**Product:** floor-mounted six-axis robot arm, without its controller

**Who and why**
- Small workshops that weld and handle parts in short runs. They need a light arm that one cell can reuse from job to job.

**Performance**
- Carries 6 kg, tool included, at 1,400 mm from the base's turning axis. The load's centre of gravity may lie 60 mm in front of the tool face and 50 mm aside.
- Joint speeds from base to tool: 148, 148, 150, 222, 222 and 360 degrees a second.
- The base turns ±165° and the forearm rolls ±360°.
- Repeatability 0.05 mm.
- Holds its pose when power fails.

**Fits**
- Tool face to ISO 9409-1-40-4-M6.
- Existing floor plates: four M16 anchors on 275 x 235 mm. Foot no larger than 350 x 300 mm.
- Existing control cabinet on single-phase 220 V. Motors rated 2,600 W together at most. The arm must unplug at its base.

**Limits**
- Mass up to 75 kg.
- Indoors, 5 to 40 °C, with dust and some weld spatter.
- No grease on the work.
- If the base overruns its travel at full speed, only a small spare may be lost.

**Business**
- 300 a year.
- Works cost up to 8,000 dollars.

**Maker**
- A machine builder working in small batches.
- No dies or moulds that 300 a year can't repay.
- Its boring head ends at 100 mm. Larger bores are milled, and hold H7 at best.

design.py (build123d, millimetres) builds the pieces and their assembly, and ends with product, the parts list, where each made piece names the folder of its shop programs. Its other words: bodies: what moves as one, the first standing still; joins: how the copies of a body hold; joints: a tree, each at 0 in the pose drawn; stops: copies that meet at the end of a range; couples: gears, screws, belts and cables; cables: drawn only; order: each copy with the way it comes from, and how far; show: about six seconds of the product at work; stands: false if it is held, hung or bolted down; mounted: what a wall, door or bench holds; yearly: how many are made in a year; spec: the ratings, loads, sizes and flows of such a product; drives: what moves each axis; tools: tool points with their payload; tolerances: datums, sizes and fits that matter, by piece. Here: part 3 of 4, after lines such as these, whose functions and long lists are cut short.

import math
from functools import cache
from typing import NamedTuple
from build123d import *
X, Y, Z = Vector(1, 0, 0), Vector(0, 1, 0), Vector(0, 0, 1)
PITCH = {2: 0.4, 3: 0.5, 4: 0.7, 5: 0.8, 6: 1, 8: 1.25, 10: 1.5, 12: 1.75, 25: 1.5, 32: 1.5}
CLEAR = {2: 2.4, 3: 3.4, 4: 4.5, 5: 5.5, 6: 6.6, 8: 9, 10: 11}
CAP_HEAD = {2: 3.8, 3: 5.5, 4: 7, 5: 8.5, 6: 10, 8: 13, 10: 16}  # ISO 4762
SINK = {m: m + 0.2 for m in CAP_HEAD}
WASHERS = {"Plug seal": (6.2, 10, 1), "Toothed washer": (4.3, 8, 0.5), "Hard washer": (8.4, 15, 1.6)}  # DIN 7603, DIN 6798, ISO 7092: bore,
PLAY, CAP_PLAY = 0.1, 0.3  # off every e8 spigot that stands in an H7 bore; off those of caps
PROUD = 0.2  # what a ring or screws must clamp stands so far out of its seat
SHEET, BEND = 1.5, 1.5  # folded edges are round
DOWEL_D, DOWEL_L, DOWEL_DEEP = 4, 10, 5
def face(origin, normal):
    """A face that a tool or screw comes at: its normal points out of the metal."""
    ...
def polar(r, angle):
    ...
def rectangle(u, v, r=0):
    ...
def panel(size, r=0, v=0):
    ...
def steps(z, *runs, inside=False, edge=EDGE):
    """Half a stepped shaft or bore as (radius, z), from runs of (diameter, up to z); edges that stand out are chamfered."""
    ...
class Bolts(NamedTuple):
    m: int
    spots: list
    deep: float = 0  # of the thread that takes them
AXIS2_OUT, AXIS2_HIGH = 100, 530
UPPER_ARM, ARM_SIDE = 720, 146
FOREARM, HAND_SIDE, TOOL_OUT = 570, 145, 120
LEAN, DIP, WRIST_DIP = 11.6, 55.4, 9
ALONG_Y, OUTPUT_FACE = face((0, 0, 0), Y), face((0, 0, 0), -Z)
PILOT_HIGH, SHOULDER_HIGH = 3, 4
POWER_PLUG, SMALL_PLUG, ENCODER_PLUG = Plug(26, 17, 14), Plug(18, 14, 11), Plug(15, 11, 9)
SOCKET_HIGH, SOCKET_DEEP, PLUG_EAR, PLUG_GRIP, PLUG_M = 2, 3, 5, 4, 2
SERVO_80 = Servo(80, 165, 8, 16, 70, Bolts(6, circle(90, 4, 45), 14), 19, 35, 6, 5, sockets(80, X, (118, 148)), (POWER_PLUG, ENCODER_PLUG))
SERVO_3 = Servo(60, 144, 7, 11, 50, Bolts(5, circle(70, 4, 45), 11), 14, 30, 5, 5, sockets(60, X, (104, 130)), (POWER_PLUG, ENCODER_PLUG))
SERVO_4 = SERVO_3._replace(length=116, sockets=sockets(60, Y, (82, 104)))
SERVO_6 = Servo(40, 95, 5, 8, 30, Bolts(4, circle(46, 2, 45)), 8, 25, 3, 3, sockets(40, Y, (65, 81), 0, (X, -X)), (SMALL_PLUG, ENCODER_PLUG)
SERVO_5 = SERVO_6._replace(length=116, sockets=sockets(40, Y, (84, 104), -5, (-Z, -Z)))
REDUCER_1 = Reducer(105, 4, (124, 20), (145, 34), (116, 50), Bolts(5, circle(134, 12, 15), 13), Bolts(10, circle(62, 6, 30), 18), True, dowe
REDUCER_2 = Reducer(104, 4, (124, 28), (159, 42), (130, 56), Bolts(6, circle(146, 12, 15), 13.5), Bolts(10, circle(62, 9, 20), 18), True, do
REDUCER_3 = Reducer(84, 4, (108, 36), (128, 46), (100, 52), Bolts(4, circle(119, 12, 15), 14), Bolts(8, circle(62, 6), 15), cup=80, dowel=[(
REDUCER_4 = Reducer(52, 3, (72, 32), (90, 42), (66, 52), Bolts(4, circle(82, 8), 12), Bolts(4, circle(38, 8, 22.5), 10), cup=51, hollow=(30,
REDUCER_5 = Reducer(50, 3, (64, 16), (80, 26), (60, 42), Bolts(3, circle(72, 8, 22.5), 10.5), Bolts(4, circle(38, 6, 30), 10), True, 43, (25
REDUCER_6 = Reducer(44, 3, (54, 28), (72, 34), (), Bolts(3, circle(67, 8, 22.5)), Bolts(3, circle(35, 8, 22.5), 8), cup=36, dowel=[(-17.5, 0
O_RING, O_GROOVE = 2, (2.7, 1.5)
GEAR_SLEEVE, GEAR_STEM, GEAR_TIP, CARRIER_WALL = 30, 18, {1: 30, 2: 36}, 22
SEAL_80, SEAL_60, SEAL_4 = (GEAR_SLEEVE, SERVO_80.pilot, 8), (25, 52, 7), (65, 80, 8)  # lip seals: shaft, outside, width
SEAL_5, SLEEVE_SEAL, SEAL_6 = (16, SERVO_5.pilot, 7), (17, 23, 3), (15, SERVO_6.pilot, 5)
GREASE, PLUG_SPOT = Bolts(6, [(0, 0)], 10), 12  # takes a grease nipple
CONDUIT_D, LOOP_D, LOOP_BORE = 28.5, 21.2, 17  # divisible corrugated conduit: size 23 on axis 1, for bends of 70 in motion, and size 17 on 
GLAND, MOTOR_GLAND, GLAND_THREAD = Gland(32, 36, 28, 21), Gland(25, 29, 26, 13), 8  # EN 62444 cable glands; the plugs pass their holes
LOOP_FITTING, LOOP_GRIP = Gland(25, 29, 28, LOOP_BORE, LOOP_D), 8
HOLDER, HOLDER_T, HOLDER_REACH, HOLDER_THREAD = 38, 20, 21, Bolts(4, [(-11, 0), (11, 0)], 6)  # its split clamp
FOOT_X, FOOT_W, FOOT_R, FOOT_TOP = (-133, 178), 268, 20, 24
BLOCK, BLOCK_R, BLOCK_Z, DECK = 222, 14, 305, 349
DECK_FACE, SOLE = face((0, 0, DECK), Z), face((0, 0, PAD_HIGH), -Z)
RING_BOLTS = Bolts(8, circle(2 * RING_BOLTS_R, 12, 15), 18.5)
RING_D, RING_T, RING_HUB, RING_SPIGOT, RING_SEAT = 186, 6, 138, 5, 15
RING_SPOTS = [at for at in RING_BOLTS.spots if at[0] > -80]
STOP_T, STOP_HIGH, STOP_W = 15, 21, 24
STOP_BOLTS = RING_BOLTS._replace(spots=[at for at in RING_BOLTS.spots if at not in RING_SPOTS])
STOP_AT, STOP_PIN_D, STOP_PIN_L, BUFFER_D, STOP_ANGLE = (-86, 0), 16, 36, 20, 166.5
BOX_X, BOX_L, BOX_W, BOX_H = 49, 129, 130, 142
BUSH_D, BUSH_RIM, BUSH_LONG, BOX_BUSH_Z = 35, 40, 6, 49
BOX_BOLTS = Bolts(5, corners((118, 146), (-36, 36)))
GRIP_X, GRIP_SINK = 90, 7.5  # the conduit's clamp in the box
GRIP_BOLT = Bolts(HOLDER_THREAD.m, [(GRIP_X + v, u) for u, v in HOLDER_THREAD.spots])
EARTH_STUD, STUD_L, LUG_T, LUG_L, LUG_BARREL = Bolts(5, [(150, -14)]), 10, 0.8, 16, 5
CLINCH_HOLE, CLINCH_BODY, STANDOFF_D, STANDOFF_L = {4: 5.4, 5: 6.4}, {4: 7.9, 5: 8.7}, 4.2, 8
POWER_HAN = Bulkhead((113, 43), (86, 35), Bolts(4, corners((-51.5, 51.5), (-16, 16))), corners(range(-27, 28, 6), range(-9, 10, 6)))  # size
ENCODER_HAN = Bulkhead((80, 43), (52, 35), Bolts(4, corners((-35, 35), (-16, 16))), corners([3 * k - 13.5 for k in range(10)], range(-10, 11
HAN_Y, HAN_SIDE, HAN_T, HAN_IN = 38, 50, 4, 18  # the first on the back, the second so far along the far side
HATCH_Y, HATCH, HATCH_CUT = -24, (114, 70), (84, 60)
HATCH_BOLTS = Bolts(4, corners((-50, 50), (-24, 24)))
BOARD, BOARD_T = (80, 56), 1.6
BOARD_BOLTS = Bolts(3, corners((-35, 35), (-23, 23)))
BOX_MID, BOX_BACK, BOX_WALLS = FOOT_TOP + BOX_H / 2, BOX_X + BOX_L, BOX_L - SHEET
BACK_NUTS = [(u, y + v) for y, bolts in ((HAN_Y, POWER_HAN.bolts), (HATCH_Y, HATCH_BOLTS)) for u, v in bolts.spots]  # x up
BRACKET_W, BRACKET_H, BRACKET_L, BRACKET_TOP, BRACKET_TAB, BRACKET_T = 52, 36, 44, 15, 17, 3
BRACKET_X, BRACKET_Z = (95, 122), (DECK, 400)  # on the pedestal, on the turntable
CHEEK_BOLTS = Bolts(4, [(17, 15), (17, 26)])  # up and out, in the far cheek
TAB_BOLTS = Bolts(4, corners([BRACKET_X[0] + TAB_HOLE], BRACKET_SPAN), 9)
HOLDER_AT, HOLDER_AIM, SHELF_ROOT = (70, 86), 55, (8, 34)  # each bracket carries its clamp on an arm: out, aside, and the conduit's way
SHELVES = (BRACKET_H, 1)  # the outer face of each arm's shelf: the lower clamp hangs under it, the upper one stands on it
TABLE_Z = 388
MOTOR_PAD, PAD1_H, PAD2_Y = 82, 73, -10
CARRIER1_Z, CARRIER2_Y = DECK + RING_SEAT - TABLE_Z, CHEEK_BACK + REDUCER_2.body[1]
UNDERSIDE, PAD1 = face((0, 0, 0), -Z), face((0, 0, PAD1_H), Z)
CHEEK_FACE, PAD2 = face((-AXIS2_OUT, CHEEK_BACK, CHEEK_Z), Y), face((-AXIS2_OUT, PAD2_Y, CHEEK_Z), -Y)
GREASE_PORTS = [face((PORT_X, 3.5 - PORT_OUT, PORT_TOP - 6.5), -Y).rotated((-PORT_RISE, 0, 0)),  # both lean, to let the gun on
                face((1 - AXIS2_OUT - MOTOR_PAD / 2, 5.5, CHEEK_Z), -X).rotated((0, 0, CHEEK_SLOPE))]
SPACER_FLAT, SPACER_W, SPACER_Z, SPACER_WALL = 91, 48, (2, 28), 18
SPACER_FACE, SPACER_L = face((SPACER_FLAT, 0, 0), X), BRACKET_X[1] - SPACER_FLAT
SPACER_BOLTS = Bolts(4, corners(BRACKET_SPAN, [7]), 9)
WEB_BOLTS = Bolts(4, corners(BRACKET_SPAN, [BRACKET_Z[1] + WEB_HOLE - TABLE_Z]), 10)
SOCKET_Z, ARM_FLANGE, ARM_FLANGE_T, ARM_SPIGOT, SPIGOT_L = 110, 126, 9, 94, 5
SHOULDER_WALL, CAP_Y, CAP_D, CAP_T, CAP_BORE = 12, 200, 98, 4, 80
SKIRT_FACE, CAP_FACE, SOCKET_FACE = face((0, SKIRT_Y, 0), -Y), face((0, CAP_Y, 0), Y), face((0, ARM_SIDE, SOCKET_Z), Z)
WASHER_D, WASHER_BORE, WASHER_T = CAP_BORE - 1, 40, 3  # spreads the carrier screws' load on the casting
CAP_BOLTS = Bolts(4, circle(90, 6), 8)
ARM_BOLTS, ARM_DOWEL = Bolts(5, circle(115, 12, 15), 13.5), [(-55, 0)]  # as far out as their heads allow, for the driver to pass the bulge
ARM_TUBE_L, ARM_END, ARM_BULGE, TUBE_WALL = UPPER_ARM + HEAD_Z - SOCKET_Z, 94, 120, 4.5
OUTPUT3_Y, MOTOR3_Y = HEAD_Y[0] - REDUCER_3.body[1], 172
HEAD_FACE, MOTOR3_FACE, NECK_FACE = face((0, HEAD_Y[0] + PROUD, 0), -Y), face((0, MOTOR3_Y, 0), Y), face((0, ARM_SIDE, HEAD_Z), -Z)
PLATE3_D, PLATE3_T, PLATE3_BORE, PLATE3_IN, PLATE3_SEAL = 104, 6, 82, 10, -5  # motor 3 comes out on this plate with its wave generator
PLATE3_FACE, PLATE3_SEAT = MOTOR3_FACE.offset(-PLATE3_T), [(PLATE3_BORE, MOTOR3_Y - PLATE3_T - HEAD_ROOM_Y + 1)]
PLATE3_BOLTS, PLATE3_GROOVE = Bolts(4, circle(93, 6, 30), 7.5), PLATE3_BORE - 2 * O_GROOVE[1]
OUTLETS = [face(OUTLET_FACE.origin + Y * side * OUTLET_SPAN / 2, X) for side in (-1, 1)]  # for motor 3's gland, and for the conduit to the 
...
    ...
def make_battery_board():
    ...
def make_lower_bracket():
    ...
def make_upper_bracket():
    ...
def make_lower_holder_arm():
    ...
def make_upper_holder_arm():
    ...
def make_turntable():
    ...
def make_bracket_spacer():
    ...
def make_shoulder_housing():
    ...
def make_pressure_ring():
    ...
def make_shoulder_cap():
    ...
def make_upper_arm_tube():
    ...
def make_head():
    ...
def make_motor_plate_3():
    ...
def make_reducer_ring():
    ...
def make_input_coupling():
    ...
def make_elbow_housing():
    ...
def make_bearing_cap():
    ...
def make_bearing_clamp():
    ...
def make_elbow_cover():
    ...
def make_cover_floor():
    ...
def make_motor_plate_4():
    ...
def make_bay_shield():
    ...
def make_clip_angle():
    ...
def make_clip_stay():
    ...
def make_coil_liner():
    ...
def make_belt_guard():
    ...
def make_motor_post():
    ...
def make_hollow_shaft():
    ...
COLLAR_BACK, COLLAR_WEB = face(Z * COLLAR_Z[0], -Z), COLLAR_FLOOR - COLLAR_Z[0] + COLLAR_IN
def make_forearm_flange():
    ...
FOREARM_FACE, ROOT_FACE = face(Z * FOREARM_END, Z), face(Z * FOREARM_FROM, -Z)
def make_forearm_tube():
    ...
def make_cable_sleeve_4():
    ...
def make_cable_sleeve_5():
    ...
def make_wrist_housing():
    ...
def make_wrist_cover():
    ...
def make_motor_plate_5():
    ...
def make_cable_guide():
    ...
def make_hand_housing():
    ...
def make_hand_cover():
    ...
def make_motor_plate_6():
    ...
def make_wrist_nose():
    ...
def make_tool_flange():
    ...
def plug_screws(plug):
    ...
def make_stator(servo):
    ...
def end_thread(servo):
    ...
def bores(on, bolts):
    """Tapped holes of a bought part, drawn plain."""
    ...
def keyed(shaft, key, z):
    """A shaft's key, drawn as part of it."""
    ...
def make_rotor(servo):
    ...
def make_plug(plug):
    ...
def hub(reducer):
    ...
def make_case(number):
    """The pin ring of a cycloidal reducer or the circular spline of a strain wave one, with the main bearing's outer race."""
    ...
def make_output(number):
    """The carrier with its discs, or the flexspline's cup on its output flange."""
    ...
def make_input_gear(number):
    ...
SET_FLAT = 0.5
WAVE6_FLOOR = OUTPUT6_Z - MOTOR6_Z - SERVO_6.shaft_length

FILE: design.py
def make_wave_generator(number):
    r, (start, end) = REDUCERS[number], WAVE_Z[number]
    cam = r.cup - 2.1
    with BuildPart() as part:
        if r.hollow:
            outside, bore, tip = r.hollow
            revolve(*spun(steps(hub(r) + 0.1, (outside, start), (cam, end), (outside, tip), edge=0.3), [(bore / 2, hub(r) + 0.1), (bore / 2, tip)]))
        if number == 3:  # the Oldham coupling between its stub and its cam is left off
            stub = COUPLING_L - SERVO_3.shaft_length + SHOULDER_HIGH - 1
            revolve(*spun(steps(start, (cam, end), (SERVO_3.shaft - 0.01, end + stub), edge=0.3), [(CLEAR[5] / 2, start), (CLEAR[5] / 2, end + stub)]))
            keyed(SERVO_3.shaft, SERVO_3.key, (end, end + stub - 2))
        elif number == 4:
            bores(Plane.XY.offset(tip), PULLEY_BOLTS)
        elif number == 5:
            keyed(outside, WHEEL_KEY, (r.pilot[1] + 1, tip - 0.5))
            prism(rectangle((-outside, SET_FLAT - outside / 2), (-outside, outside)), Plane.XY.offset(OUTPUT5_Y - WHEEL_SET - 2), 4, mode=Mode.SUBTRACT)
        else:
            back = OUTPUT6_Z - MOTOR6_Z - SHOULDER_HIGH - 0.5
            revolve(*spun(steps(WAVE6_FLOOR - 2, (16, start), (cam, end), (SEAL_6[0], back), edge=0.3), steps(WAVE6_FLOOR - 2, (CLEAR[3], WAVE6_FLOOR), (SERVO_6.shaft, back), inside=True, edge=0)))
            keyway(SERVO_6.shaft, SERVO_6.key, (WAVE6_FLOOR, back))
    return part.part


MOTOR_HUB, PULLEY_TOP = 24, PULLEY_HUB + PULLEY_W


def set_face(d, z):
    """A set screw stands opposite the key."""
    return face(Z * z - X * d / 2, -X)


def make_pulley(driven):
    """The motor's has the flanges. The driven one has none, so that the belt slides on; it is piloted and bolted on the reducer's shaft."""
    (outside, bore, tip), d = REDUCER_4.hollow, PULLEY_D[driven]
    with BuildPart() as part:
        if driven:
            revolve(*spun(steps(PULLEY_HUB, (d, PULLEY_TOP)), steps(PULLEY_HUB, (bore, PULLEY_HUB + PULLEY_WEB), (outside, PULLEY_TOP), inside=True, edge=0.3)))
            counterbored(face(Z * PULLEY_HUB, -Z), PULLEY_BOLTS, PULLEY_WEB - 1)
        else:
            revolve(*spun(steps(0, (MOTOR_HUB, PULLEY_HUB), (PULLEY_RIM, PULLEY_HUB + 1), (d, PULLEY_TOP - 1), (PULLEY_RIM, PULLEY_TOP), edge=0), steps(0, (SERVO_4.shaft, PULLEY_TOP), edge=0)))
            through(set_face(MOTOR_HUB, PULLEY_HUB / 2), [(0, 0)], 4, (MOTOR_HUB - SERVO_4.shaft) / 2)
            keyway(SERVO_4.shaft, SERVO_4.key, (0, PULLEY_TOP))
        with Locations((0, 0, PULLEY_HUB + PULLEY_W / 2)), PolarLocations(d / 2 - 0.3, PULLEY_TEETH[driven]):
            Cylinder(0.9, PULLEY_W + 1 if driven else PULLEY_W - 2, mode=Mode.SUBTRACT)
    return part.part


def make_belt():
    """Its teeth are left off"""
    wrap, centre = math.degrees(math.acos(BELT_RISE / BELT_CENTRES)), Vector(MOTOR4_AT)
    with BuildPart() as part:
        for thick, mode in ((BELT_T, Mode.ADD), (0, Mode.SUBTRACT)):
            small = [centre + Vector(polar(PULLEY_D[0] / 2 + thick, MOTOR4_WAY + a)) for a in (-wrap, 0, wrap)]
            large = [Vector(polar(PULLEY_D[1] / 2 + thick, MOTOR4_WAY + a)) for a in (wrap, 180, -wrap)]
            edges = [Edge.make_three_point_arc(*small), Edge.make_line(small[2], large[0]), Edge.make_three_point_arc(*large), Edge.make_line(large[2], small[0])]
            extrude(Face(Wire(edges)), BELT_W, dir=Z, mode=mode)
    return part.part


def make_mitre_gear(wheel):
    """A straight mitre gear; the apex of its pitch cone is the origin."""
    r, lean, pressure = MODULE * MITRE_TEETH / 2, math.sqrt(0.5), math.radians(20)
    virtual, inner = r / lean, 1 - FACE_WIDTH * lean / r
    hub_d, back = WHEEL_HUB if wheel else PINION_HUB
    way, step, bore, key = (REDUCER_5.hollow[1], WHEEL_STEP, REDUCER_5.hollow[0], WHEEL_KEY) if wheel else (CLEAR[SERVO_5.end_screw], PINION_STEP, SERVO_5.shaft, SERVO_5.key)
    cone = lambda high, f=1.0: (f * (r + high * lean), f * (r - high * lean))
    involute = lambda a: math.tan(a) - a

    def flank(high):
        tooth = (math.pi * MODULE / 4 - BACKLASH / 4) / virtual + involute(pressure) - involute(math.acos(min(1, virtual * math.cos(pressure) / (virtual + high))))
        return math.pi / MITRE_TEETH - tooth * (virtual + high) / cone(high)[0], cone(high)[0] / cone(high)[1]

    side = [flank(k * MODULE) for k in (-1.25, -0.6, 0, 0.55, 1.1)]
    gap = [Face(Wire.make_polygon([(z * slope * math.cos(a), hand * z * slope * math.sin(a), z) for hand in (1, -1) for a, slope in side[::hand]])) for z in (8, 22)]
    tool, toe, heel = Solid.make_loft([g.outer_wire() for g in gap], ruled=True), cone(-2 * MODULE, inner), cone(-2.5 * MODULE)
    with BuildPart() as part:
        revolve(*spun([toe, cone(MODULE, inner), cone(MODULE), heel, (hub_d / 2, heel[1]), (hub_d / 2, back)], steps(toe[1], (way, step), (bore, back), edge=0)))
        with PolarLocations(0, MITRE_TEETH, start_angle=0 if wheel else 180 / MITRE_TEETH):
            add(tool, mode=Mode.SUBTRACT)
        keyway(bore, key, (step, back))
        if wheel:
            through(set_face(hub_d, WHEEL_SET), [(0, 0)], 3, (hub_d - bore) / 2)
        else:
            spot_faced(face(Z * (step - PINION_WEB), -Z), bore, 1)
    return part.part


@cache
def make_washer(bore, d, thick):
    with BuildPart() as part:
        revolve(*spun(*[steps(0, (size, thick), edge=0) for size in (d, bore)]))
    return part.part


def make_pinion_shim():
    with BuildPart() as part:
        add(make_washer(SERVO_5.shaft + PLAY, 14, SHIM))
        keyway(SERVO_5.shaft, SERVO_5.key, (0, SHIM))
    return part.part


def make_bearing_ring(outer):
    """The rollers are drawn as part of the outer ring"""
    bore, d, wide = BEARING_4
    a, b = (bore + 12.06, d) if outer else (bore, bore + 12)
    with BuildPart() as part:
        revolve(*spun(steps(0, (b, wide), edge=0.3), steps(0, (a, wide), inside=True, edge=0.3)))
    return part.part


@cache
def make_lip_seal(shaft, d, wide):
    """Its open side, which faces the grease, is at z = 0."""
    lip, r, t = shaft / 2 - 0.1, d / 2, min(2, (d - shaft) / 8, wide / 3.5)
    with BuildPart() as part:
        revolve(*spun([(r - t / 5, 0), (r, 0.3 * t), (r, wide)],
                      [(r - t, 0), (r - t, wide - t), (lip + 1.25 * t, wide - t), (lip + 1.25 * t, t / 2), (lip + 0.4 * t, t / 2), (lip, t), (lip + t / 2, wide)]))
    return part.part


def make_o_ring(bore, cord=O_RING):
    with BuildPart() as part:
        Torus((bore + cord) / 2, cord / 2)
    return part.part


def make_bulkhead(han):
    long, wide = han.window
    with BuildPart() as part:
        prism(panel(han.flange, 4), Plane.XY, HAN_T)
        prism(panel((long + 8, wide + 7), 4), Plane.XY, 29)
        prism(panel((long - 2, wide - 2), 3), Plane.XY, -HAN_IN)
        prism(panel((long - 2, wide - 1), 2), Plane.XY.offset(20), 10, mode=Mode.SUBTRACT)
        cut([(1, -1), (1, 6)], Plane.XY.offset(20), han.contacts)
        through(Plane.XY.offset(HAN_T), han.bolts.spots, CLEAR[han.bolts.m], HAN_T)
    return part.part


def make_cable_holder():
    """Its hinged top is drawn shut, and the rib that stands in a groove of the conduit is left off"""
    end = face((0, -HOLDER_T / 2, 0), -Y)
    with BuildPart() as part:
        prism([(-HOLDER / 2, 0), (HOLDER / 2, 0), *[(way * HOLDER / 2, HOLDER_REACH + HOLDER / 2, HOLDER / 2 - 1) for way in (1, -1)]], end, -HOLDER_T)
        cut([(r, -z) for r, z in steps(0, (CONDUIT_D, -HOLDER_T), inside=True, edge=1)], end, [(0, HOLDER_REACH)])
        bores(OUTPUT_FACE, HOLDER_THREAD)
    return part.part


def make_cable_bush():
    """It is slit, to go round the conduit."""
    barb = BUSH_D / 2 + 0.7
    lip = [(BUSH_D / 2 - 1, -BUSH_LONG), (barb, -SHEET - 1), (barb, -SHEET), (BUSH_D / 2, -SHEET), (BUSH_D / 2, 0)]
    with BuildPart() as part:
        revolve(*spun(lip + steps(0, (BUSH_RIM, 2)), steps(-BUSH_LONG, (CONDUIT_D, 2), inside=True)), 359)
    return part.part


def make_cable_clip():
    """Band and lining are drawn as one"""
    with BuildPart() as part:
        revolve(*spun(steps(-P_CLIP_W / 2, (2 * P_CLIP_SEAT - 0.2, P_CLIP_W / 2)), steps(-P_CLIP_W / 2, (P_CLIP_BORE, P_CLIP_W / 2), inside=True)))
        prism(rectangle((-P_CLIP_ARM - 1, P_CLIP_BAND / 2), (-P_CLIP_BAND / 2, P_CLIP_BAND / 2), 2), P_CLIP_TAB, P_CLIP_T)
        through(P_CLIP_TAB.offset(P_CLIP_T), P_CLIP_BOLT.spots, CLEAR[P_CLIP_BOLT.m], P_CLIP_T)
    return part.part


def make_sleeve_bush():
    """Its slit is drawn shut"""
    r, t = (SLEEVE4_BORE + SLEEVE_FIT) / 2, SLEEVE_BUSH_T
    with BuildPart() as part:
        revolve(*spun([(r - 0.3, -SLEEVE_BUSH_L), (r, 1 - SLEEVE_BUSH_L), (r, 0), (r + t, 0), (r + t, t)], [(r - t, -SLEEVE_BUSH_L, 0.5), (r - t, t, 1.5)]))
    return part.part


def hexagon(flats):
    return [polar(flats / math.sqrt(3), a) for a in range(0, 360, 60)]

def make_gland(gland):
    r, cap = gland.m / 2, gland.flats / 2 - 0.5
    with BuildPart() as part:
        revolve(*spun([*steps(-GLAND_THREAD, (gland.m, 9))[:-2], (r, 9), (cap, 9), (cap, gland.high, 2 if gland.conduit else 5), (gland.bore / 2, gland.high)]))
        for z, high in ((0, 5), (9, 10)):
            prism(hexagon(gland.flats), Plane.XY.offset(z), high)
        through(Plane.XY.offset(gland.high), [(0, 0)], gland.bore, gland.high + GLAND_THREAD)
        if gland.conduit:
            bored(Plane.XY.offset(gland.high), [(gland.conduit, LOOP_GRIP)])
    return part.part


JOINER_PAIRS = {n: [(JOINER_PITCH[0] * column, JOINER_REACH + way * JOINER_PITCH[1] / 2) for way in (row, -row)]
                for n, column, row in ((4, 1, 1), (5, -1, -1), (6, 0, 1))}  # across and up, power and encoder


def make_elbow_connector():
    """A frame that holds a slim keyed pair for each cable, and a split backshell; drawn as mated, in one piece"""
    wide, long, high = JOINER_SIZE
    inner, wall = face((0, long / 2, 0), -Y), Face(Wire.make_circle(SHELL_D / 2), [Wire.make_circle(LOOP_BORE / 2)])
    with BuildPart() as part:
        Box(14, long, JOINER_REACH, align=(Align.CENTER, Align.CENTER, Align.MIN))
        prism(panel((wide, high), 1, JOINER_REACH), inner, long)
        for u, v in sum(JOINER_PAIRS.values(), []):
            prism(rectangle(*[(mid - size / 2 + 0.5, mid + size / 2 - 0.5) for mid, size in zip((u, v), JOINER_PITCH)], 1), inner, -1)
        revolve(SHELL_ROOT * wall, Axis(SHELL_ROOT.origin + SHELL_WAY * SHELL_R, SHELL_WAY.cross(Y)), 90)
        revolve(*spun(steps(0, (SHELL_D + 0.4, LOOP_GRIP), edge=0), steps(0, (LOOP_D, LOOP_GRIP), inside=True), SHELL_END))
        bores(OUTPUT_FACE, JOINER_BOLTS)
    return part.part


def make_earth_lug():
    with BuildPart() as part:
        revolve(*spun(*[[(d / 2, 0), (d / 2, LUG_T)] for d in (2 * EARTH_STUD.m, EARTH_STUD.m + 0.3)]))
        prism(rectangle((-2, 2), (4 - LUG_L, -4)), Plane.XY, LUG_T)
        revolve(*spun(steps(LUG_L / 2, (LUG_BARREL, LUG_L), edge=0), on=face(Z * (LUG_BARREL / 2 + 0.1), -Y)))
    return part.part


# ---- Standard parts
@cache
def screw(standard, m, length):
    r, tip = m / 2, 0.12 * m
    shank = [(r - tip, -length), (r, tip - length)]
    head = {"ISO4762": lambda: [(r, 0), (CAP_HEAD[m] / 2, 0), (CAP_HEAD[m] / 2, 0.9 * m), (CAP_HEAD[m] / 2 - 0.1 * m, m)],
            "ISO7380": lambda: [(r, 0), (0.95 * m, 0), (0.95 * m, 0.08 * m), (0.86 * m, 0.22 * m), (0.45 * m, 0.55 * m)],
            "ISO10642": lambda: [(r, -0.62 * m), (1.12 * m, 0)],
            "ISO4026": lambda: [(r, 0)]}[standard]()
    across = (0.8 if standard == "ISO4762" else 0.5 if standard == "ISO4026" else 0.62) * m
    with BuildPart() as part:
        revolve(*spun(shank + head))
        prism(hexagon(across), Plane.XY.offset(head[-1][1]), -0.45 * m, mode=Mode.SUBTRACT)
    return part.part


def make_dowel():
    with BuildPart() as part:
        revolve(*spun(steps(0, (DOWEL_D, DOWEL_L), edge=DOWEL_D / 10)))
    return part.part


def make_clinch_nut(m):
    with BuildPart() as part:
        revolve(*spun(steps(-0.9, (CLINCH_HOLE[m], 0), (CLINCH_BODY[m], 2), edge=0), [(m / 2, -0.9), (m / 2, 2)]))
    return part.part


def make_earth_stud():
    with BuildPart() as part:
        revolve(*spun([(EARTH_STUD.m / 2, 0), (EARTH_STUD.m / 2, STUD_L - 0.6), (EARTH_STUD.m / 2 - 0.6, STUD_L)]))
    return part.part


def make_earth_nut():
    with BuildPart() as part:
        prism(hexagon(8), Plane.XY, 4.7)
        revolve(*spun([(4, 0), (4.7, 0.6), (4.7, 4.1), (4, 4.7)], [(EARTH_STUD.m / 2, 0), (EARTH_STUD.m / 2, 4.7)]), mode=Mode.INTERSECT)
    return part.part


def make_standoff():
    with BuildPart() as part:
        revolve(*spun(steps(0, (STANDOFF_D, STANDOFF_L), edge=0), [(1.5, 0), (1.5, STANDOFF_L)]))
    return part.part


# ---- Where everything stands
REDUCERS = dict(enumerate((REDUCER_1, REDUCER_2, REDUCER_3, REDUCER_4, REDUCER_5, REDUCER_6), 1))
SERVOS = dict(enumerate((SERVO_80, SERVO_80, SERVO_3, SERVO_4, SERVO_5, SERVO_6), 1))
CARRIES_MOTOR = {1: "turntable", 2: "turntable", 3: "upper arm", 4: "elbow", 5: "forearm", 6: "hand"}
WORLD, TABLE = Location(), Pos(0, 0, TABLE_Z)
ARM = Pos(-AXIS2_OUT, 0, AXIS2_HIGH) * Rot(0, -LEAN, 0)
HEAD = ARM * Pos(0, 0, UPPER_ARM)
ELBOW = Pos(HEAD.position) * Rot(0, -90 - DIP, 0)
WRIST = ELBOW * Pos(0, 0, FOREARM)
PALM = WRIST * Rot(0, -WRIST_DIP, 0)


def at(frame, on, lift=0):
    return frame * on.offset(lift).location


def spread(place, spots, lift=0):
    return [place * Pos(u, v, lift) for u, v in spots]


CASES = {1: TABLE * Pos(0, 0, CARRIER1_Z), 2: at(TABLE, PAD2, PAD2_Y - CARRIER2_Y), 3: at(HEAD, ALONG_Y, OUTPUT3_Y), 4: at(ELBOW, OUTPUT_FACE, -OUTPUT4_Z),
         5: at(WRIST, face(Y * OUTPUT5_Y, -Y)), 6: at(PALM, face((0, HAND_SIDE, OUTPUT6_Z), -Z))}
OUTPUTS = {**CASES, 2: at(ARM, face(Y * CARRIER2_Y, -Y)), 3: at(ELBOW, ALONG_Y, OUTPUT3_Y), 5: at(PALM, face(Y * OUTPUT5_Y, -Y))}
FLIP = Rot(180, 0, 0)
MOTORS = {1: at(TABLE, PAD1) * FLIP, 2: at(TABLE, PAD2) * FLIP, 3: at(HEAD, MOTOR3_FACE) * FLIP, 4: ELBOW * Pos(*MOTOR4_AT, PLATE4_Z),
          5: WRIST * Pos(0, 0, PLATE5_Z - PLATE5_T), 6: PALM * Pos(0, HAND_SIDE, MOTOR6_Z)}
PLUGS = {n: [at(MOTORS[n], on) for on in SERVOS[n].sockets] for n in MOTORS}
RING_AT, TUBE_AT, CAP_AT = Pos(0, 0, DECK), at(ARM, SOCKET_FACE), at(ARM, CAP_FACE)
BOX_AT = Plane((BOX_X, 0, BOX_MID), x_dir=Z, z_dir=X).location
BACK_AT, HATCH_AT = [Plane((x, y, BOX_MID), x_dir=Z, z_dir=-X).location for x, y in ((BOX_BACK, 0), (BOX_BACK + SHEET, HATCH_Y))]
CONNECTOR_AT, STUD_AT = Plane((BOX_BACK, HAN_Y, BOX_MID), x_dir=Z, z_dir=X).location, Pos(*EARTH_STUD.spots[0], FOOT_TOP)
ENCODER_AT = Plane((BOX_BACK - HAN_SIDE, BOX_W / 2, BOX_MID), x_dir=Z, z_dir=Y).location
LUG_AT = STUD_AT * Pos(0, 0, SHEET) * Rot(0, 0, 180)
STOP_PIN_AT = RING_AT * Pos(*STOP_AT)
BOARD_AT = HATCH_AT * Pos(0, 0, STANDOFF_L)
BRACKETS = [Plane((x, 0, z), x_dir=Z, z_dir=X).location for x, z in zip(BRACKET_X, BRACKET_Z)]
HOLDER_ARMS = [Plane((x, BRACKET_W / 2, z), x_dir=Z, z_dir=Y).location for x, z in zip(BRACKET_X, BRACKET_Z)]
HOLDERS_AT = [Pos(x + HOLDER_AT[0], BRACKET_W / 2 + HOLDER_AT[1], z + shelf + up * BRACKET_T) * Rot(0, 0, HOLDER_AIM - 90) * Rot(0, 90 - 90 * up, 0)
              for x, z, shelf, up in zip(BRACKET_X, BRACKET_Z, SHELVES, (-1, 1))]
HOLDERS_AT += [Pos(GRIP_X, 0, FOOT_TOP + SHEET) * Rot(0, 0, 90)]
SPACER_AT, CLAMP_AT, PLATE3_AT = at(TABLE, SPACER_FACE), at(HEAD, HEAD_FACE, PROUD), at(HEAD, PLATE3_FACE)
WASHER_AT = at(ARM, ALONG_Y, CARRIER2_Y + SHOULDER_WALL)
COVER_AT, COVER_FLOOR_AT = [at(ELBOW, Plane(way * -COVER / 2, x_dir=Z, z_dir=way)) for way in (Y, X)]
PLATE4_AT, PLATE6_AT = ELBOW * Pos(0, 0, PLATE4_Z), at(PALM, HAND_FACE)
JOINER = PLATE4_AT * Pos(*JOINER_AT) * FLIP
ANGLE_AT, STAY_AT = ELBOW * Pos(0, 0, ANGLE_Z), MOTORS[5] * FLIP
P_CLIPS = [ELBOW * Pos(CLIP4_AT), MOTORS[5] * Pos(0, 0, -CLIP5_BACK)]
SLEEVE_BUSHES = [at(ELBOW, face(Z * z, out)) for z, out in zip(SLEEVE4_Z, (-Z, Z))]
PULLEYS = {True: ELBOW * Pos(0, 0, PULLEY_Z), False: ELBOW * Pos(*MOTOR4_AT, PULLEY_Z)}
BEARING_AT, GUIDE_AT = ELBOW * Pos(0, 0, BEARING_Z), at(PALM, ALONG_Y, GUIDE_Y)
GEARS = {True: at(WRIST, ALONG_Y), False: at(WRIST, OUTPUT_FACE)}
WRIST_COVER_AT, HAND_COVER_AT = at(WRIST, MITRE_FACE), at(PALM, HAND_LID_FACE)
NOSE_AT, TOOL_AT = PLATE6_AT * Pos(0, 0, PLATE6_T + PROUD), PALM * Pos(0, HAND_SIDE, OUTPUT6_Z)
GEAR_SEALS = [at(TABLE, pad, -SHOULDER_HIGH - SEAL_80[2]) for pad in (PAD1, PAD2)]
SEALS = {"Coupling seal": (SEAL_60, at(HEAD, MOTOR3_FACE, -SHOULDER_HIGH - SEAL_60[2])), "Forearm seal": (SEAL_4, at(ELBOW, CAP4_FACE, -SEAL_4[2])),
         "Pinion seal": (SEAL_5, MOTORS[5] * Pos(0, 0, PLATE5_T + PLATE5_IN) * FLIP), "Sleeve seal": (SLEEVE_SEAL, at(WRIST, floor(WHEEL_FLOOR, SLEEVE_SEAT), SLEEVE_SEAL[2]) * FLIP),
         "Wave 6 seal": (SEAL_6, CASES[6] * Pos(0, 0, REDUCER_6.flange[1]))}
BUSH_AT, GLANDS = face((BOX_X, 0, BOX_BUSH_Z), -X).location, [CAP_AT * Pos(0, 0, CAP_T), *[at(HEAD, on) for on in OUTLETS]]
DOWELS = [(body, seat, spread(place, spots, -DOWEL_DEEP)[0]) for body, seat, place, spots in (  # and the piece that each is pressed into
    ("base", "Axis 1 ring", OUTPUTS[1], REDUCER_1.dowel), ("upper arm", "Shoulder housing", OUTPUTS[2], REDUCER_2.dowel), ("upper arm", "Shoulder housing", TUBE_AT, ARM_DOWEL),
    ("upper arm", "Head", TUBE_AT * Pos(0, 0, ARM_TUBE_L), ARM_DOWEL), ("elbow", "Elbow housing", OUTPUTS[3], REDUCER_3.dowel),
    ("forearm", "Wrist housing", at(ELBOW, FOREARM_FACE), WRIST_DOWEL), ("hand", "Hand housing", OUTPUTS[5], REDUCER_5.dowel),
    ("forearm", "Hollow shaft", ELBOW * Pos(0, 0, BEARING_Z - 1), REDUCER_4.dowel), ("forearm", "Hollow shaft", at(ELBOW, SHAFT_TOP), COLLAR_DOWEL),
    ("forearm", "Forearm tube", ELBOW * Pos(0, 0, FOREARM_FROM), ROOT_DOWEL), ("hand", "Hand housing", PLATE6_AT, PLATE6_DOWEL), ("flange", "Tool flange", TOOL_AT, REDUCER_6.dowel))]
CLINCH_4 = {"Box back": spread(BACK_AT, BACK_NUTS, SHEET) + spread(ENCODER_AT * FLIP, ENCODER_HAN.bolts.spots, SHEET),
            **{name: spread(arm * FLIP, mirrored(CHEEK_BOLTS.spots), BRACKET_T) for name, arm in zip(("Lower bracket", "Upper bracket"), HOLDER_ARMS)},
            **{name: [at(clip, P_CLIP_TAB, -BRACKET_T) * FLIP] for name, clip in zip(("Clip angle", "Clip stay"), P_CLIPS)}}
CLINCH_5 = spread(WORLD, BOX_BOLTS.spots, FOOT_TOP + SHEET)


class Screws(NamedTuple):
    body: str
    standard: str
    m: int
    length: int
    places: list
    washer: str = ""


def cap_screws(body, place, bolts, length, lift=0, standard="ISO4762", washer=""):
    return Screws(body, standard, bolts.m, length, spread(place, bolts.spots, lift), washer)


def grease_plugs(body, places):
    return Screws(body, "ISO7380", GREASE.m, 6, places, "Plug seal")


def case_screws(body, n, length):
    r = REDUCERS[n]
    return cap_screws(body, CASES[n] * FLIP, r.case_bolts, length, -r.body[1] - SINK[r.case_bolts.m])


def motor_screws(body, n, length, bolts=None):
    return cap_screws(body, MOTORS[n] * FLIP, flipped(bolts or SERVOS[n].bolts), length, SERVOS[n].flange)


def output_screws(body, n, length, wall):
    return cap_screws(body, OUTPUTS[n] * FLIP, flipped(REDUCERS[n].output_bolts), length, wall)


def end_screw(n, length, z):
    return cap_screws(f"rotor {n}", CASES[n] * FLIP, end_thread(SERVOS[n]), length, -z)


def set_screw(body, place, m, length, tip, z):
    return Screws(body, "ISO4026", m, length, [at(place, set_face(2 * (tip + length), z))])


# Cap screws are class 12.9, countersunk and button heads 10.9; toothed washers are captive on theirs. Those of reducer 3's output are tightened to 28 N m, which is 160 MPa under their washers
SCREWS = {
    "Ring screw": cap_screws("base", RING_AT, RING_BOLTS._replace(spots=RING_SPOTS), 20, RING_T),
    "Stop screw": cap_screws("base", RING_AT, STOP_BOLTS, 20, STOP_T - SINK[STOP_BOLTS.m]),
    "Carrier 1 screw": output_screws("base", 1, 35, RING_SEAT + RING_SPIGOT),
    "Carrier 1 plug": grease_plugs("base", [OUTPUTS[1] * FLIP]),
    "Box screw": cap_screws("base", SOLE.location, BOX_BOLTS, 20, -SINK[BOX_BOLTS.m]),
    "Grip screw": cap_screws("base", SOLE.location, GRIP_BOLT, 20, -GRIP_SINK),
    "Hatch screw": cap_screws("base", HATCH_AT * FLIP, HATCH_BOLTS, 6, standard="ISO7380"),
    "Connector screw": cap_screws("base", CONNECTOR_AT, POWER_HAN.bolts, 8, HAN_T),
    "Encoder connector screw": cap_screws("base", ENCODER_AT, ENCODER_HAN.bolts, 8, HAN_T),
    "Board screw": cap_screws("base", BOARD_AT, BOARD_BOLTS, 6, BOARD_T),
    "Lower bracket screw": cap_screws("base", RING_AT, TAB_BOLTS, 10, BRACKET_T, washer="Toothed washer"),
    "Lower holder arm screw": cap_screws("base", HOLDER_ARMS[0], CHEEK_BOLTS, 10, BRACKET_T, washer="Toothed washer"),
    "Upper holder arm screw": cap_screws("turntable", HOLDER_ARMS[1], CHEEK_BOLTS, 10, BRACKET_T, washer="Toothed washer"),
    "Lower holder screw": cap_screws("base", HOLDERS_AT[0] * FLIP, HOLDER_THREAD, 8, BRACKET_T, "ISO7380"),
    "Upper holder screw": cap_screws("turntable", HOLDERS_AT[1] * FLIP, HOLDER_THREAD, 8, BRACKET_T, "ISO7380"),
    "Spacer screw": cap_screws("turntable", SPACER_AT, SPACER_BOLTS, 25, SPACER_WALL),
    "Upper bracket screw": cap_screws("turntable", SPACER_AT, WEB_BOLTS, 10, SPACER_L + BRACKET_T, washer="Toothed washer"),
    "Case 1 screw": case_screws("turntable", 1, 20),
    "Case 2 screw": case_screws("turntable", 2, 20),
    "Motor 1 screw": motor_screws("turntable", 1, 20),
    "Motor 2 screw": motor_screws("turntable", 2, 20),
    "Grease plug": grease_plugs("turntable", [at(TABLE, on) for on in GREASE_PORTS]),
    "Gear 1 screw": end_screw(1, 45, GEAR_TIP[1]),
    "Gear 2 screw": end_screw(2, 60, GEAR_TIP[2]),
    "Carrier 2 screw": output_screws("upper arm", 2, 30, SHOULDER_WALL + WASHER_T),
    "Carrier 2 plug": grease_plugs("upper arm", [OUTPUTS[2] * FLIP]),
    "Cap screw": cap_screws("upper arm", CAP_AT, CAP_BOLTS, 10, CAP_T, "ISO7380"),
    "Arm root screw": cap_screws("upper arm", TUBE_AT, ARM_BOLTS, 20, ARM_FLANGE_T),
    "Arm top screw": cap_screws("upper arm", at(HEAD, NECK_FACE), ARM_BOLTS, 20, ARM_FLANGE_T),
    "Case 3 screw": cap_screws("upper arm", CLAMP_AT, REDUCER_3.case_bolts, 25, CLAMP_T - SINK[REDUCER_3.case_bolts.m]),
    "Motor 3 screw": motor_screws("upper arm", 3, 16),
    "Plate 3 screw": cap_screws("upper arm", PLATE3_AT, PLATE3_BOLTS, 12, PLATE3_T),
    "Head grease plug": grease_plugs("upper arm", [at(HEAD, on) for on in GREASE_3]),
    "Wave 3 screw": end_screw(3, 45, WAVE_Z[3][0]),
    "Output 3 screw": output_screws("elbow", 3, 25, SIDE_WALL)._replace(washer="Hard washer"),
    "Case 4 screw": cap_screws("elbow", CASES[4], REDUCER_4.case_bolts, 20, REDUCER_4.flange[1]),
    "Bearing cap screw": cap_screws("elbow", at(ELBOW, CAP4_FACE), BEARING_BOLTS, 12, -SINK[BEARING_BOLTS.m]),
    "Post screw": cap_screws("elbow", PLATE4_AT * FLIP, flipped(POSTS), 45),
    "Motor 4 screw": motor_screws("elbow", 4, 12, MOTOR4_BOLTS._replace(spots=[(u - MOTOR4_AT[0], v - MOTOR4_AT[1]) for u, v in MOTOR4_BOLTS.spots])),
    "Elbow connector screw": cap_screws("elbow", JOINER * FLIP, JOINER_BOLTS, 14, PLATE4_T + SHEET),
    "Clip angle screw": cap_screws("elbow", ANGLE_AT * FLIP, flipped(ANGLE_BOLTS), 8),
    "Clip stay screw": cap_screws("forearm", STAY_AT, STAY_BOLTS, 8, BRACKET_T),
    "Elbow clip screw": cap_screws("elbow", at(P_CLIPS[0], P_CLIP_TAB), P_CLIP_BOLT, 8, P_CLIP_T, "ISO7380"),
    "Wrist clip screw": cap_screws("forearm", at(P_CLIPS[1], P_CLIP_TAB), P_CLIP_BOLT, 8, P_CLIP_T, "ISO7380"),
    "Cover screw": Screws("elbow", "ISO7380", COVER_BOLTS.m, 8, [p for on, bolts in zip(COVER_FACES, (COVER_BOLTS, flipped(COVER_BOLTS))) for p in spread(at(ELBOW, on), bolts.spots, SHEET)],
                          "Toothed washer"),
    "Driven pulley screw": cap_screws("wave 4", CASES[4], PULLEY_BOLTS, 12, REDUCER_4.hollow[2] + PULLEY_WEB - SINK[PULLEY_BOLTS.m]),
    "Motor pulley screw": set_screw("rotor 4", PULLEYS[False], 4, 5, SERVO_4.shaft / 2, PULLEY_HUB / 2),
    "Output 4 screw": output_screws("forearm", 4, 16, SHAFT_FLOOR - OUTPUT4_Z),
    "Flange screw": cap_screws("forearm", ELBOW, COLLAR_BOLTS, 20, COLLAR_Z[1] - SINK[COLLAR_BOLTS.m]),
    "Tube root screw": cap_screws("forearm", at(ELBOW, ROOT_FACE), flipped(ROOT_BOLTS), 16, COLLAR_WEB),
    "Radial screw": Screws("forearm", "ISO10642", RADIAL_M, 25, [at(ELBOW, on) for on in RADIAL_FACES]),
    "Wrist screw": cap_screws("forearm", at(WRIST, WRIST_FACE), WRIST_BOLTS, 16, WRIST_FLANGE_T),
    "Case 5 screw": case_screws("forearm", 5, 16),
    "Plate 5 screw": cap_screws("forearm", MOTORS[5] * FLIP, PLATE5_BOLTS, 12),
    "Motor 5 screw": motor_screws("forearm", 5, 10),
    "Wrist grease plug": grease_plugs("forearm", spread(at(WRIST, floor(MITRE_FACE, LID5_SEAT)), GREASE_5.spots)),
    "Wrist cover screw": Screws("forearm", "ISO4026", LID5_BOLTS.m, 12, [at(WRIST, on, 12 - (LID5_D - LID5_ROOT) / 2) for on in LID5_FACES]),
    "Wheel screw": set_screw("wave 5", GEARS[True], 3, 4, REDUCER_5.hollow[0] / 2 - SET_FLAT, WHEEL_SET),
    "Pinion screw": cap_screws("rotor 5", WRIST, end_thread(SERVO_5), 12, PINION_WEB - PINION_STEP, "ISO7380"),
    "Output 5 screw": output_screws("hand", 5, 16, HUB_WALL),
    "Guide screw": cap_screws("hand", GUIDE_AT, GUIDE_BOLTS, 8, GUIDE_GRIP),
    "Hand cover screw": cap_screws("hand", HAND_COVER_AT, HAND_LID_BOLTS, 8, HAND_LID_T, "ISO7380"),
    "Plate 6 screw": cap_screws("hand", PLATE6_AT, PLATE6_BOLTS, 25, PLATE6_T),
    "Motor 6 screw": motor_screws("hand", 6, 12),
    "Nose screw": cap_screws("hand", NOSE_AT, REDUCER_6.case_bolts, 16, NOSE_T - SINK[REDUCER_6.case_bolts.m]),
    "Wave 6 screw": end_screw(6, 10, WAVE6_FLOOR - 2),
    "Tool flange screw": output_screws("flange", 6, 16, TOOL_T - SINK[REDUCER_6.output_bolts.m]),
    **{f"Plug {n} screw": Screws(CARRIES_MOTOR[n], "ISO4762", PLUG_M, 8, [p for place, plug in zip(PLUGS[n], SERVOS[n].plugs) for p in spread(place, plug_screws(plug).spots, PLUG_GRIP)]) for n in SERVOS},
}

def fitted(name):
    s = SCREWS[name]
    return [place * Pos(0, 0, WASHERS[s.washer][2] if s.washer else 0) * screw(s.standard, s.m, s.length) for place in s.places]


def washers(name):
    return [place * make_washer(*WASHERS[name]) for s in SCREWS.values() if s.washer == name for place in s.places]


def lip_seal(name):
    size, place = SEALS[name]
    return place * make_lip_seal(*size)


def o_ring(n):
    return CASES[n] * Pos(0, 0, REDUCERS[n].flange[1] - O_GROOVE[1] / 2) * make_o_ring(REDUCERS[n].o_ring)


if __name__ == "__main__":
    holder, p_clip, sleeve_bush, dowel, post = make_cable_holder(), make_cable_clip(), make_sleeve_bush(), make_dowel(), make_motor_post()
    nut_4, nut_5, standoff = make_clinch_nut(4), make_clinch_nut(5), make_standoff()
    assembly = Compound(children=[
        WORLD * make_pedestal(),  # Pedestal-1
        RING_AT * make_axis_1_ring(),  # Axis 1 ring-1
        RING_AT * make_stop_block(),  # Stop block-1
        STOP_PIN_AT * make_stop_pin(),  # Stop pin-1
        BOX_AT * make_connection_box(),  # Connection box-1
        BACK_AT * make_box_back(),  # Box back-1
        HATCH_AT * make_battery_hatch(),  # Battery hatch-1
        BOARD_AT * make_battery_board(),  # Battery board-1
        CONNECTOR_AT * make_bulkhead(POWER_HAN),  # Base connector-1
        ENCODER_AT * make_bulkhead(ENCODER_HAN),  # Encoder connector-1
        BRACKETS[0] * make_lower_bracket(),  # Lower bracket-1
        BRACKETS[1] * make_upper_bracket(),  # Upper bracket-1
        HOLDER_ARMS[0] * make_lower_holder_arm(),  # Lower holder arm-1
        HOLDER_ARMS[1] * make_upper_holder_arm(),  # Upper holder arm-1
        *[place * holder for place in HOLDERS_AT],  # Cable holder
        TABLE * make_turntable(),  # Turntable-1
        SPACER_AT * make_bracket_spacer(),  # Bracket spacer-1
        ARM * make_shoulder_housing(),  # Shoulder housing-1
        WASHER_AT * make_pressure_ring(),  # Pressure ring-1
        CAP_AT * make_shoulder_cap(),  # Shoulder cap-1
        TUBE_AT * make_upper_arm_tube(),  # Upper arm tube-1
        HEAD * make_head(),  # Head-1
        PLATE3_AT * make_motor_plate_3(),  # Motor plate 3-1
        CLAMP_AT * make_reducer_ring(),  # Reducer ring-1
        CASES[3] * Pos(0, 0, WAVE_Z[3][1]) * make_input_coupling(),  # Input coupling-1
        ELBOW * make_elbow_housing(),  # Elbow housing-1
        COVER_AT * make_elbow_cover(),  # Elbow cover-1
        COVER_FLOOR_AT * make_cover_floor(),  # Cover floor-1
        ELBOW * Pos(0, 0, ELBOW_Z[0] - SHEET) * make_belt_guard(),  # Belt guard-1
        PLATE4_AT * make_motor_plate_4(),  # Motor plate 4-1
        *[place * post for place in spread(PLATE4_AT, POSTS.spots, PLATE4_T)],  # Motor post
        ELBOW * make_hollow_shaft(),  # Hollow shaft-1
        ELBOW * make_bearing_cap(),  # Bearing cap-1
        ELBOW * make_bearing_clamp(),  # Bearing clamp-1
        ELBOW * make_forearm_flange(),  # Forearm flange-1
        ELBOW * make_forearm_tube(),  # Forearm tube-1
        OUTPUTS[4] * make_cable_sleeve_4(),  # Cable sleeve 4-1
        ANGLE_AT * make_clip_angle(),  # Clip angle-1
        ELBOW * Pos(0, 0, SHIELD_Z) * FLIP * make_bay_shield(),  # Bay shield-1
        ELBOW * make_coil_liner(),  # Coil liner-1
        STAY_AT * make_clip_stay(),  # Clip stay-1
        WRIST * make_wrist_housing(),  # Wrist housing-1
        WRIST_COVER_AT * make_wrist_cover(),  # Wrist cover-1
        MOTORS[5] * make_motor_plate_5(),  # Motor plate 5-1
        GUIDE_AT * make_cable_guide(),  # Cable guide-1
        OUTPUTS[5] * make_cable_sleeve_5(),  # Cable sleeve 5-1
        PALM * make_hand_housing(),  # Hand housing-1
        HAND_COVER_AT * make_hand_cover(),  # Hand cover-1
        PLATE6_AT * make_motor_plate_6(),  # Motor plate 6-1
        NOSE_AT * make_wrist_nose(),  # Wrist nose-1
        TOOL_AT * make_tool_flange(),  # Tool flange-1
        MOTORS[1] * make_stator(SERVOS[1]),  # Motor 1 stator-1
        MOTORS[1] * make_rotor(SERVOS[1]),  # Motor 1 rotor-1
        CASES[1] * make_case(1),  # Pin ring 1-1
        OUTPUTS[1] * make_output(1),  # Carrier 1-1
        CASES[1] * make_input_gear(1),  # Input gear 1-1
        MOTORS[2] * make_stator(SERVOS[2]),  # Motor 2 stator-1
        MOTORS[2] * make_rotor(SERVOS[2]),  # Motor 2 rotor-1
        CASES[2] * make_case(2),  # Pin ring 2-1
        OUTPUTS[2] * make_output(2),  # Carrier 2-1
        CASES[2] * make_input_gear(2),  # Input gear 2-1
        MOTORS[3] * make_stator(SERVOS[3]),  # Motor 3 stator-1
        MOTORS[3] * make_rotor(SERVOS[3]),  # Motor 3 rotor-1
        CASES[3] * make_case(3),  # Circular spline 3-1
        OUTPUTS[3] * make_output(3),  # Flexspline 3-1
        CASES[3] * make_wave_generator(3),  # Wave generator 3-1
        MOTORS[4] * make_stator(SERVOS[4]),  # Motor 4 stator-1
        MOTORS[4] * make_rotor(SERVOS[4]),  # Motor 4 rotor-1
        CASES[4] * make_case(4),  # Circular spline 4-1
        OUTPUTS[4] * make_output(4),  # Flexspline 4-1
        CASES[4] * make_wave_generator(4),  # Wave generator 4-1
        MOTORS[5] * make_stator(SERVOS[5]),  # Motor 5 stator-1
        MOTORS[5] * make_rotor(SERVOS[5]),  # Motor 5 rotor-1
        CASES[5] * make_case(5),  # Circular spline 5-1
        OUTPUTS[5] * make_output(5),  # Flexspline 5-1
        CASES[5] * make_wave_generator(5),  # Wave generator 5-1
        MOTORS[6] * make_stator(SERVOS[6]),  # Motor 6 stator-1
        MOTORS[6] * make_rotor(SERVOS[6]),  # Motor 6 rotor-1
        CASES[6] * make_case(6),  # Circular spline 6-1
        OUTPUTS[6] * make_output(6),  # Flexspline 6-1
        CASES[6] * make_wave_generator(6),  # Wave generator 6-1
        *[PLUGS[n][0] * make_plug(POWER_PLUG) for n in (1, 2, 3, 4)],  # Power plug
        *[PLUGS[n][0] * make_plug(SMALL_PLUG) for n in (5, 6)],  # Small power plug
        *[PLUGS[n][1] * make_plug(ENCODER_PLUG) for n in PLUGS],  # Encoder plug
        PULLEYS[True] * make_pulley(True),  # Driven pulley-1
        PULLEYS[False] * make_pulley(False),  # Motor pulley-1
        PULLEYS[True] * Pos(0, 0, PULLEY_HUB + (PULLEY_W - BELT_W) / 2) * make_belt(),  # Toothed belt-1
        GEARS[True] * make_mitre_gear(True),  # Mitre wheel-1
        GEARS[False] * make_mitre_gear(False),  # Mitre pinion-1
        GEARS[True] * Pos(0, 0, WHEEL_STEP) * make_washer(REDUCER_5.hollow[1], REDUCER_5.hollow[0] - 0.2, SHIM),  # Wheel shim-1
        GEARS[False] * Pos(0, 0, PINION_HUB[1]) * make_pinion_shim(),  # Pinion shim-1
        BEARING_AT * make_bearing_ring(True),  # Bearing outer ring-1
        BEARING_AT * make_bearing_ring(False),  # Bearing inner ring-1
        ELBOW * Pos(0, 0, BEARING_TOP) * make_washer(*BEARING_SHIM),  # Bearing shim-1
        *[place * make_lip_seal(*SEAL_80) for place in GEAR_SEALS],  # Gear seal
        lip_seal("Coupling seal"),  # Coupling seal-1
        lip_seal("Forearm seal"),  # Forearm seal-1
        lip_seal("Pinion seal"),  # Pinion seal-1
        lip_seal("Sleeve seal"),  # Sleeve seal-1
        lip_seal("Wave 6 seal"),  # Wave 6 seal-1
        o_ring(1),  # Reducer 1 O-ring-1
        o_ring(2),  # Reducer 2 O-ring-1
        o_ring(3),  # Reducer 3 O-ring-1
        o_ring(5),  # Reducer 5 O-ring-1
        o_ring(6),  # Reducer 6 O-ring-1
        PLATE3_AT * Pos(0, 0, PLATE3_SEAL) * make_o_ring(PLATE3_GROOVE),  # Plate 3 O-ring-1
        MOTORS[5] * Pos(0, 0, PLATE5_SEAL) * make_o_ring(PLATE5_GROOVE),  # Plate 5 O-ring-1
        WRIST_COVER_AT * Pos(0, 0, sum(LID5_GROOVES[0]) / 2) * make_o_ring(LID5_ROOT, LID5_RING),  # Wrist cover O-ring-1
        STOP_PIN_AT * Pos(0, 0, STOP_T) * make_washer(STOP_PIN_D - 0.2, BUFFER_D, STOP_PIN_L - STOP_T),  # Stop buffer-1
        BUSH_AT * make_cable_bush(),  # Cable bush-1
        GLANDS[0] * make_gland(GLAND),  # Cable gland-1
        GLANDS[1] * make_gland(MOTOR_GLAND),  # Motor 3 gland-1
        GLANDS[2] * make_gland(LOOP_FITTING),  # Conduit fitting-1
        *[place * p_clip for place in P_CLIPS],  # Cable clip
        *[place * sleeve_bush for place in SLEEVE_BUSHES],  # Sleeve bush
        JOINER * make_elbow_connector(),  # Elbow connector-1
        STUD_AT * make_earth_stud(),  # Earth stud-1
        LUG_AT * make_earth_lug(),  # Earth lug-1
        LUG_AT * Pos(0, 0, LUG_T) * make_earth_nut(),  # Earth nut-1
        *[place * dowel for body, seat, place in DOWELS],  # Dowel
        *[place * nut_4 for places in CLINCH_4.values() for place in places],  # Clinch nut M4
        *[place * nut_5 for place in CLINCH_5],  # Clinch nut M5
        *[place * standoff for place in spread(HATCH_AT, BOARD_BOLTS.spots)],  # Standoff
        *fitted("Ring screw"),  # Ring screw
        *fitted("Stop screw"),  # Stop screw
        *fitted("Carrier 1 screw"),  # Carrier 1 screw
        *fitted("Carrier 1 plug"),  # Carrier 1 plug
        *fitted("Box screw"),  # Box screw
        *fitted("Grip screw"),  # Grip screw
        *fitted("Hatch screw"),  # Hatch screw
        *fitted("Connector screw"),  # Connector screw
        *fitted("Encoder connector screw"),  # Encoder connector screw
        *fitted("Board screw"),  # Board screw
        *fitted("Lower bracket screw"),  # Lower bracket screw
        *fitted("Lower holder arm screw"),  # Lower holder arm screw
        *fitted("Upper holder arm screw"),  # Upper holder arm screw
        *fitted("Lower holder screw"),  # Lower holder screw
        *fitted("Upper holder screw"),  # Upper holder screw
        *fitted("Spacer screw"),  # Spacer screw
        *fitted("Upper bracket screw"),  # Upper bracket screw
        *fitted("Case 1 screw"),  # Case 1 screw
        *fitted("Case 2 screw"),  # Case 2 screw
        *fitted("Motor 1 screw"),  # Motor 1 screw
        *fitted("Motor 2 screw"),  # Motor 2 screw
        *fitted("Grease plug"),  # Grease plug
        *fitted("Gear 1 screw"),  # Gear 1 screw
        *fitted("Gear 2 screw"),  # Gear 2 screw
        *fitted("Carrier 2 screw"),  # Carrier 2 screw
        *fitted("Carrier 2 plug"),  # Carrier 2 plug
        *fitted("Cap screw"),  # Cap screw
        *fitted("Arm root screw"),  # Arm root screw
        *fitted("Arm top screw"),  # Arm top screw
        *fitted("Case 3 screw"),  # Case 3 screw
        *fitted("Motor 3 screw"),  # Motor 3 screw
        *fitted("Plate 3 screw"),  # Plate 3 screw
        *fitted("Head grease plug"),  # Head grease plug
        *fitted("Wave 3 screw"),  # Wave 3 screw
        *fitted("Output 3 screw"),  # Output 3 screw
        *fitted("Case 4 screw"),  # Case 4 screw
        *fitted("Bearing cap screw"),  # Bearing cap screw
        *fitted("Post screw"),  # Post screw
        *fitted("Motor 4 screw"),  # Motor 4 screw
        *fitted("Elbow connector screw"),  # Elbow connector screw
        *fitted("Clip angle screw"),  # Clip angle screw
        *fitted("Clip stay screw"),  # Clip stay screw
        *fitted("Elbow clip screw"),  # Elbow clip screw
        *fitted("Wrist clip screw"),  # Wrist clip screw
        *fitted("Cover screw"),  # Cover screw
        *fitted("Driven pulley screw"),  # Driven pulley screw
        *fitted("Motor pulley screw"),  # Motor pulley screw
        *fitted("Output 4 screw"),  # Output 4 screw
        *fitted("Flange screw"),  # Flange screw
        *fitted("Tube root screw"),  # Tube root screw
        *fitted("Radial screw"),  # Radial screw
        *fitted("Wrist screw"),  # Wrist screw
        *fitted("Case 5 screw"),  # Case 5 screw
        *fitted("Plate 5 screw"),  # Plate 5 screw
        *fitted("Motor 5 screw"),  # Motor 5 screw
        *fitted("Wrist grease plug"),  # Wrist grease plug
        *fitted("Wrist cover screw"),  # Wrist cover screw
        *fitted("Wheel screw"),  # Wheel screw
        *fitted("Pinion screw"),  # Pinion screw
        *fitted("Output 5 screw"),  # Output 5 screw
        *fitted("Guide screw"),  # Guide screw
        *fitted("Hand cover screw"),  # Hand cover screw
        *fitted("Plate 6 screw"),  # Plate 6 screw
        *fitted("Motor 6 screw"),  # Motor 6 screw
        *fitted("Nose screw"),  # Nose screw
        *fitted("Wave 6 screw"),  # Wave 6 screw
        *fitted("Tool flange screw"),  # Tool flange screw
        *fitted("Plug 1 screw"),  # Plug 1 screw
        *fitted("Plug 2 screw"),  # Plug 2 screw
        *fitted("Plug 3 screw"),  # Plug 3 screw
        *fitted("Plug 4 screw"),  # Plug 4 screw
        *fitted("Plug 5 screw"),  # Plug 5 screw
        *fitted("Plug 6 screw"),  # Plug 6 screw
        *washers("Plug seal"),  # Plug seal
        *washers("Toothed washer"),  # Toothed washer
        *washers("Hard washer"),  # Hard washer
    ])


# ---- The product
def way(place, sign=1):
    return [round(sign * v, 6) for v in place.z_axis.direction]


def spot(place, point=(0, 0, 0)):
    return [round(v, 3) for v in (place * Pos(point)).position]


def copies(name, count=None):
    return [f"{name}-{k + 1}" for k in range(count or len(SCREWS[name].places))]


def threads(on, bolts, male=False, pitch=None):
    return [{"male": male, "d": bolts.m, "pitch": pitch or PITCH[bolts.m], "from": spot(on.location, (u, v, 0)), "to": spot(on.location, (u, v, -bolts.deep))} for u, v in bolts.spots]


BLUE, SILVER, GREY, BLACK = "#45b4f5 paint", "#ececee paint", "#4b4b4d paint", "#262626 paint"
CAST, BAR, STEEL, PLATE = "aluminium A356", "aluminium 6061-T6", "steel C45", "mild steel S235"
MADE = {"Pedestal": (CAST, GREY), "Axis 1 ring": (STEEL, "blackened steel"), "Connection box": ("steel DC01", GREY), "Box back": ("steel DC01", GREY),
        "Battery hatch": ("steel DC01", GREY), "Battery board": ("FR4", "green plastic"), "Lower bracket": (PLATE, GREY), "Upper bracket": (PLATE, BLACK),
        "Pressure ring": (PLATE, "blackened steel"), "Motor plate 3": (BAR, BLUE), "Cable guide": ("PA12", "white plastic"),
        "Belt guard": ("steel DC01", BLACK), "Bay shield": ("steel DC01", BLACK), "Turntable": (CAST, BLUE), "Bracket spacer": (BAR, BLACK),
        "Shoulder housing": (CAST, BLUE), "Shoulder cap": (BAR, BLUE), "Upper arm tube": (CAST, SILVER), "Head": (CAST, BLUE), "Reducer ring": (BAR, BLUE),
        "Input coupling": (STEEL, "blackened steel"), "Elbow housing": (CAST, BLUE), "Elbow cover": ("aluminium 5052-H32", BLUE), "Cover floor": ("aluminium 5052-H32", BLUE),
        "Motor plate 4": (BAR, "aluminium"), "Motor post": (BAR, "aluminium"), "Hollow shaft": (STEEL, BLUE), "Forearm flange": (BAR, SILVER), "Forearm tube": (CAST, SILVER),
        "Cable sleeve 4": (BAR, "aluminium"), "Wrist housing": (CAST, BLUE), "Wrist cover": (BAR, BLUE), "Motor plate 5": (BAR, "aluminium"),
        "Cable sleeve 5": (BAR, "aluminium"), "Hand housing": (CAST, BLUE), "Hand cover": (BAR, BLUE), "Motor plate 6": (BAR, BLUE), "Wrist nose": (BAR, BLUE),
        "Tool flange": (STEEL, "blackened steel"), "Stop block": (STEEL, "blackened steel"), "Lower holder arm": (PLATE, GREY), "Upper holder arm": (PLATE, BLACK),
        "Bearing cap": (BAR, BLUE), "Bearing clamp": (STEEL, "blackened steel"), "Stop pin": (PLATE, "blackened steel"), "Clip angle": (PLATE, "blackened steel"),
        "Clip stay": (PLATE, "blackened steel"), "Coil liner": ("PP", "white plastic")}
MOTOR_DATA = {1: (750, 3.2, 2900), 2: (1000, 3.2, 3300), 3: (400, 1.5, 1700), 4: (200, 1.5, 1200), 5: (150, 0.48, 780), 6: (100, 0.32, 600)}  # watts, N m of the brake, grams
REDUCER_DATA = {1: ("two-stage cycloidal reducer, 20 class, 121:1", (1380, 3150, 170)), 2: ("two-stage cycloidal reducer, 40 class, 153:1", (2240, 3560, 200)),
                3: ("strain wave reducer with Oldham hub, size 32, 120:1", (1670, 780, 540)), 4: ("hollow strain wave reducer, sealed, without output bearing, size 20, 80:1", (760, 210, 270)),
                5: ("hollow strain wave reducer, without input seals, size 17, 80:1", (600, 180, 120)), 6: ("strain wave reducer, size 14, 50:1", (320, 130, 70))}  # grams of case, output and input


def reducer_names(n):
    return [f"{part} {n}" for part in (("Pin ring", "Carrier", "Input gear") if n <= 2 else ("Circular spline", "Flexspline", "Wave generator"))]


def bought(name, material, finish, grams, **more):
    return {"bought": name, "material": material, "finish": finish, "grams": round(grams, 1), **more}


pieces = {name: {"folder": name.lower().replace(" ", "_"), "material": material, "finish": finish} for name, (material, finish) in MADE.items()}
pieces["Coil liner"]["flexible"] = True
for n, servo in SERVOS.items():
    watts, brake, grams = MOTOR_DATA[n]
    name = f"AC servo motor of axis {n}, {servo.side} mm frame, 220 V {watts} W 3000 rpm, 5000 at most, with thermal protector, 24 V brake of {brake} N m and 17-bit absolute encoder"
    pieces[f"Motor {n} stator"] = bought(name, "aluminium", BLACK, 0.8 * grams, threads=[t for on, plug in zip(servo.sockets, servo.plugs) for t in threads(on, plug_screws(plug))])
    pieces[f"Motor {n} rotor"] = bought(name, "steel", "steel", 0.2 * grams, threads=threads(Plane.XY.offset(servo.shaft_length), end_thread(servo)))
    (name, grams), (case, output, drive) = REDUCER_DATA[n], reducer_names(n)
    pieces[case] = bought(name, "steel", "blackened steel", grams[0])
    pieces[output] = bought(name, "steel", "blackened steel", grams[1], threads=threads(OUTPUT_FACE, flipped(REDUCERS[n].output_bolts)) + threads(OUTPUT_FACE, GREASE) * (n <= 2))
    pieces[drive] = bought(name, "steel", "steel", grams[2])
pieces["Wave generator 4"]["threads"] = threads(Plane.XY.offset(REDUCER_4.hollow[2]), PULLEY_BOLTS)


def set_thread(m, d, bore, z):
    return threads(set_face(d, z), Bolts(m, [(0, 0)], (d - bore) / 2))


pieces |= {
    "Power plug": bought("keyed servo power plug, angled, sealed: 4 contacts of 250 V 8 A, 24 A peak, and 2 for the brake", "PA6", "black plastic", 9),
    "Small power plug": bought("keyed servo power plug, angled, sealed: 4 contacts of 250 V 5 A, and 2 for the brake", "PA6", "black plastic", 5),
    "Encoder plug": bought("keyed servo encoder plug, angled, sealed: 7 contacts of 30 V 1 A", "PA6", "black plastic", 3),
    "Base connector": bought("heavy-duty bulkhead connector, size 16 B, with earth: two double modules of 20 contacts, 500 V 16 A", "aluminium", "grey paint", 260),
    "Encoder connector": bought("heavy-duty bulkhead connector, size 6 B, with earth: two single modules of 25 contacts, 50 V 4 A", "aluminium", "grey paint", 170),
    "Elbow connector": bought("connector frame with split 90 degree backshell for conduit size 17: three keyed crimp pairs of 6 contacts, 250 V 5 A, and three of 8, 50 V 1 A", "PA6", "black plastic", 38,
                              threads=threads(OUTPUT_FACE, JOINER_BOLTS)),
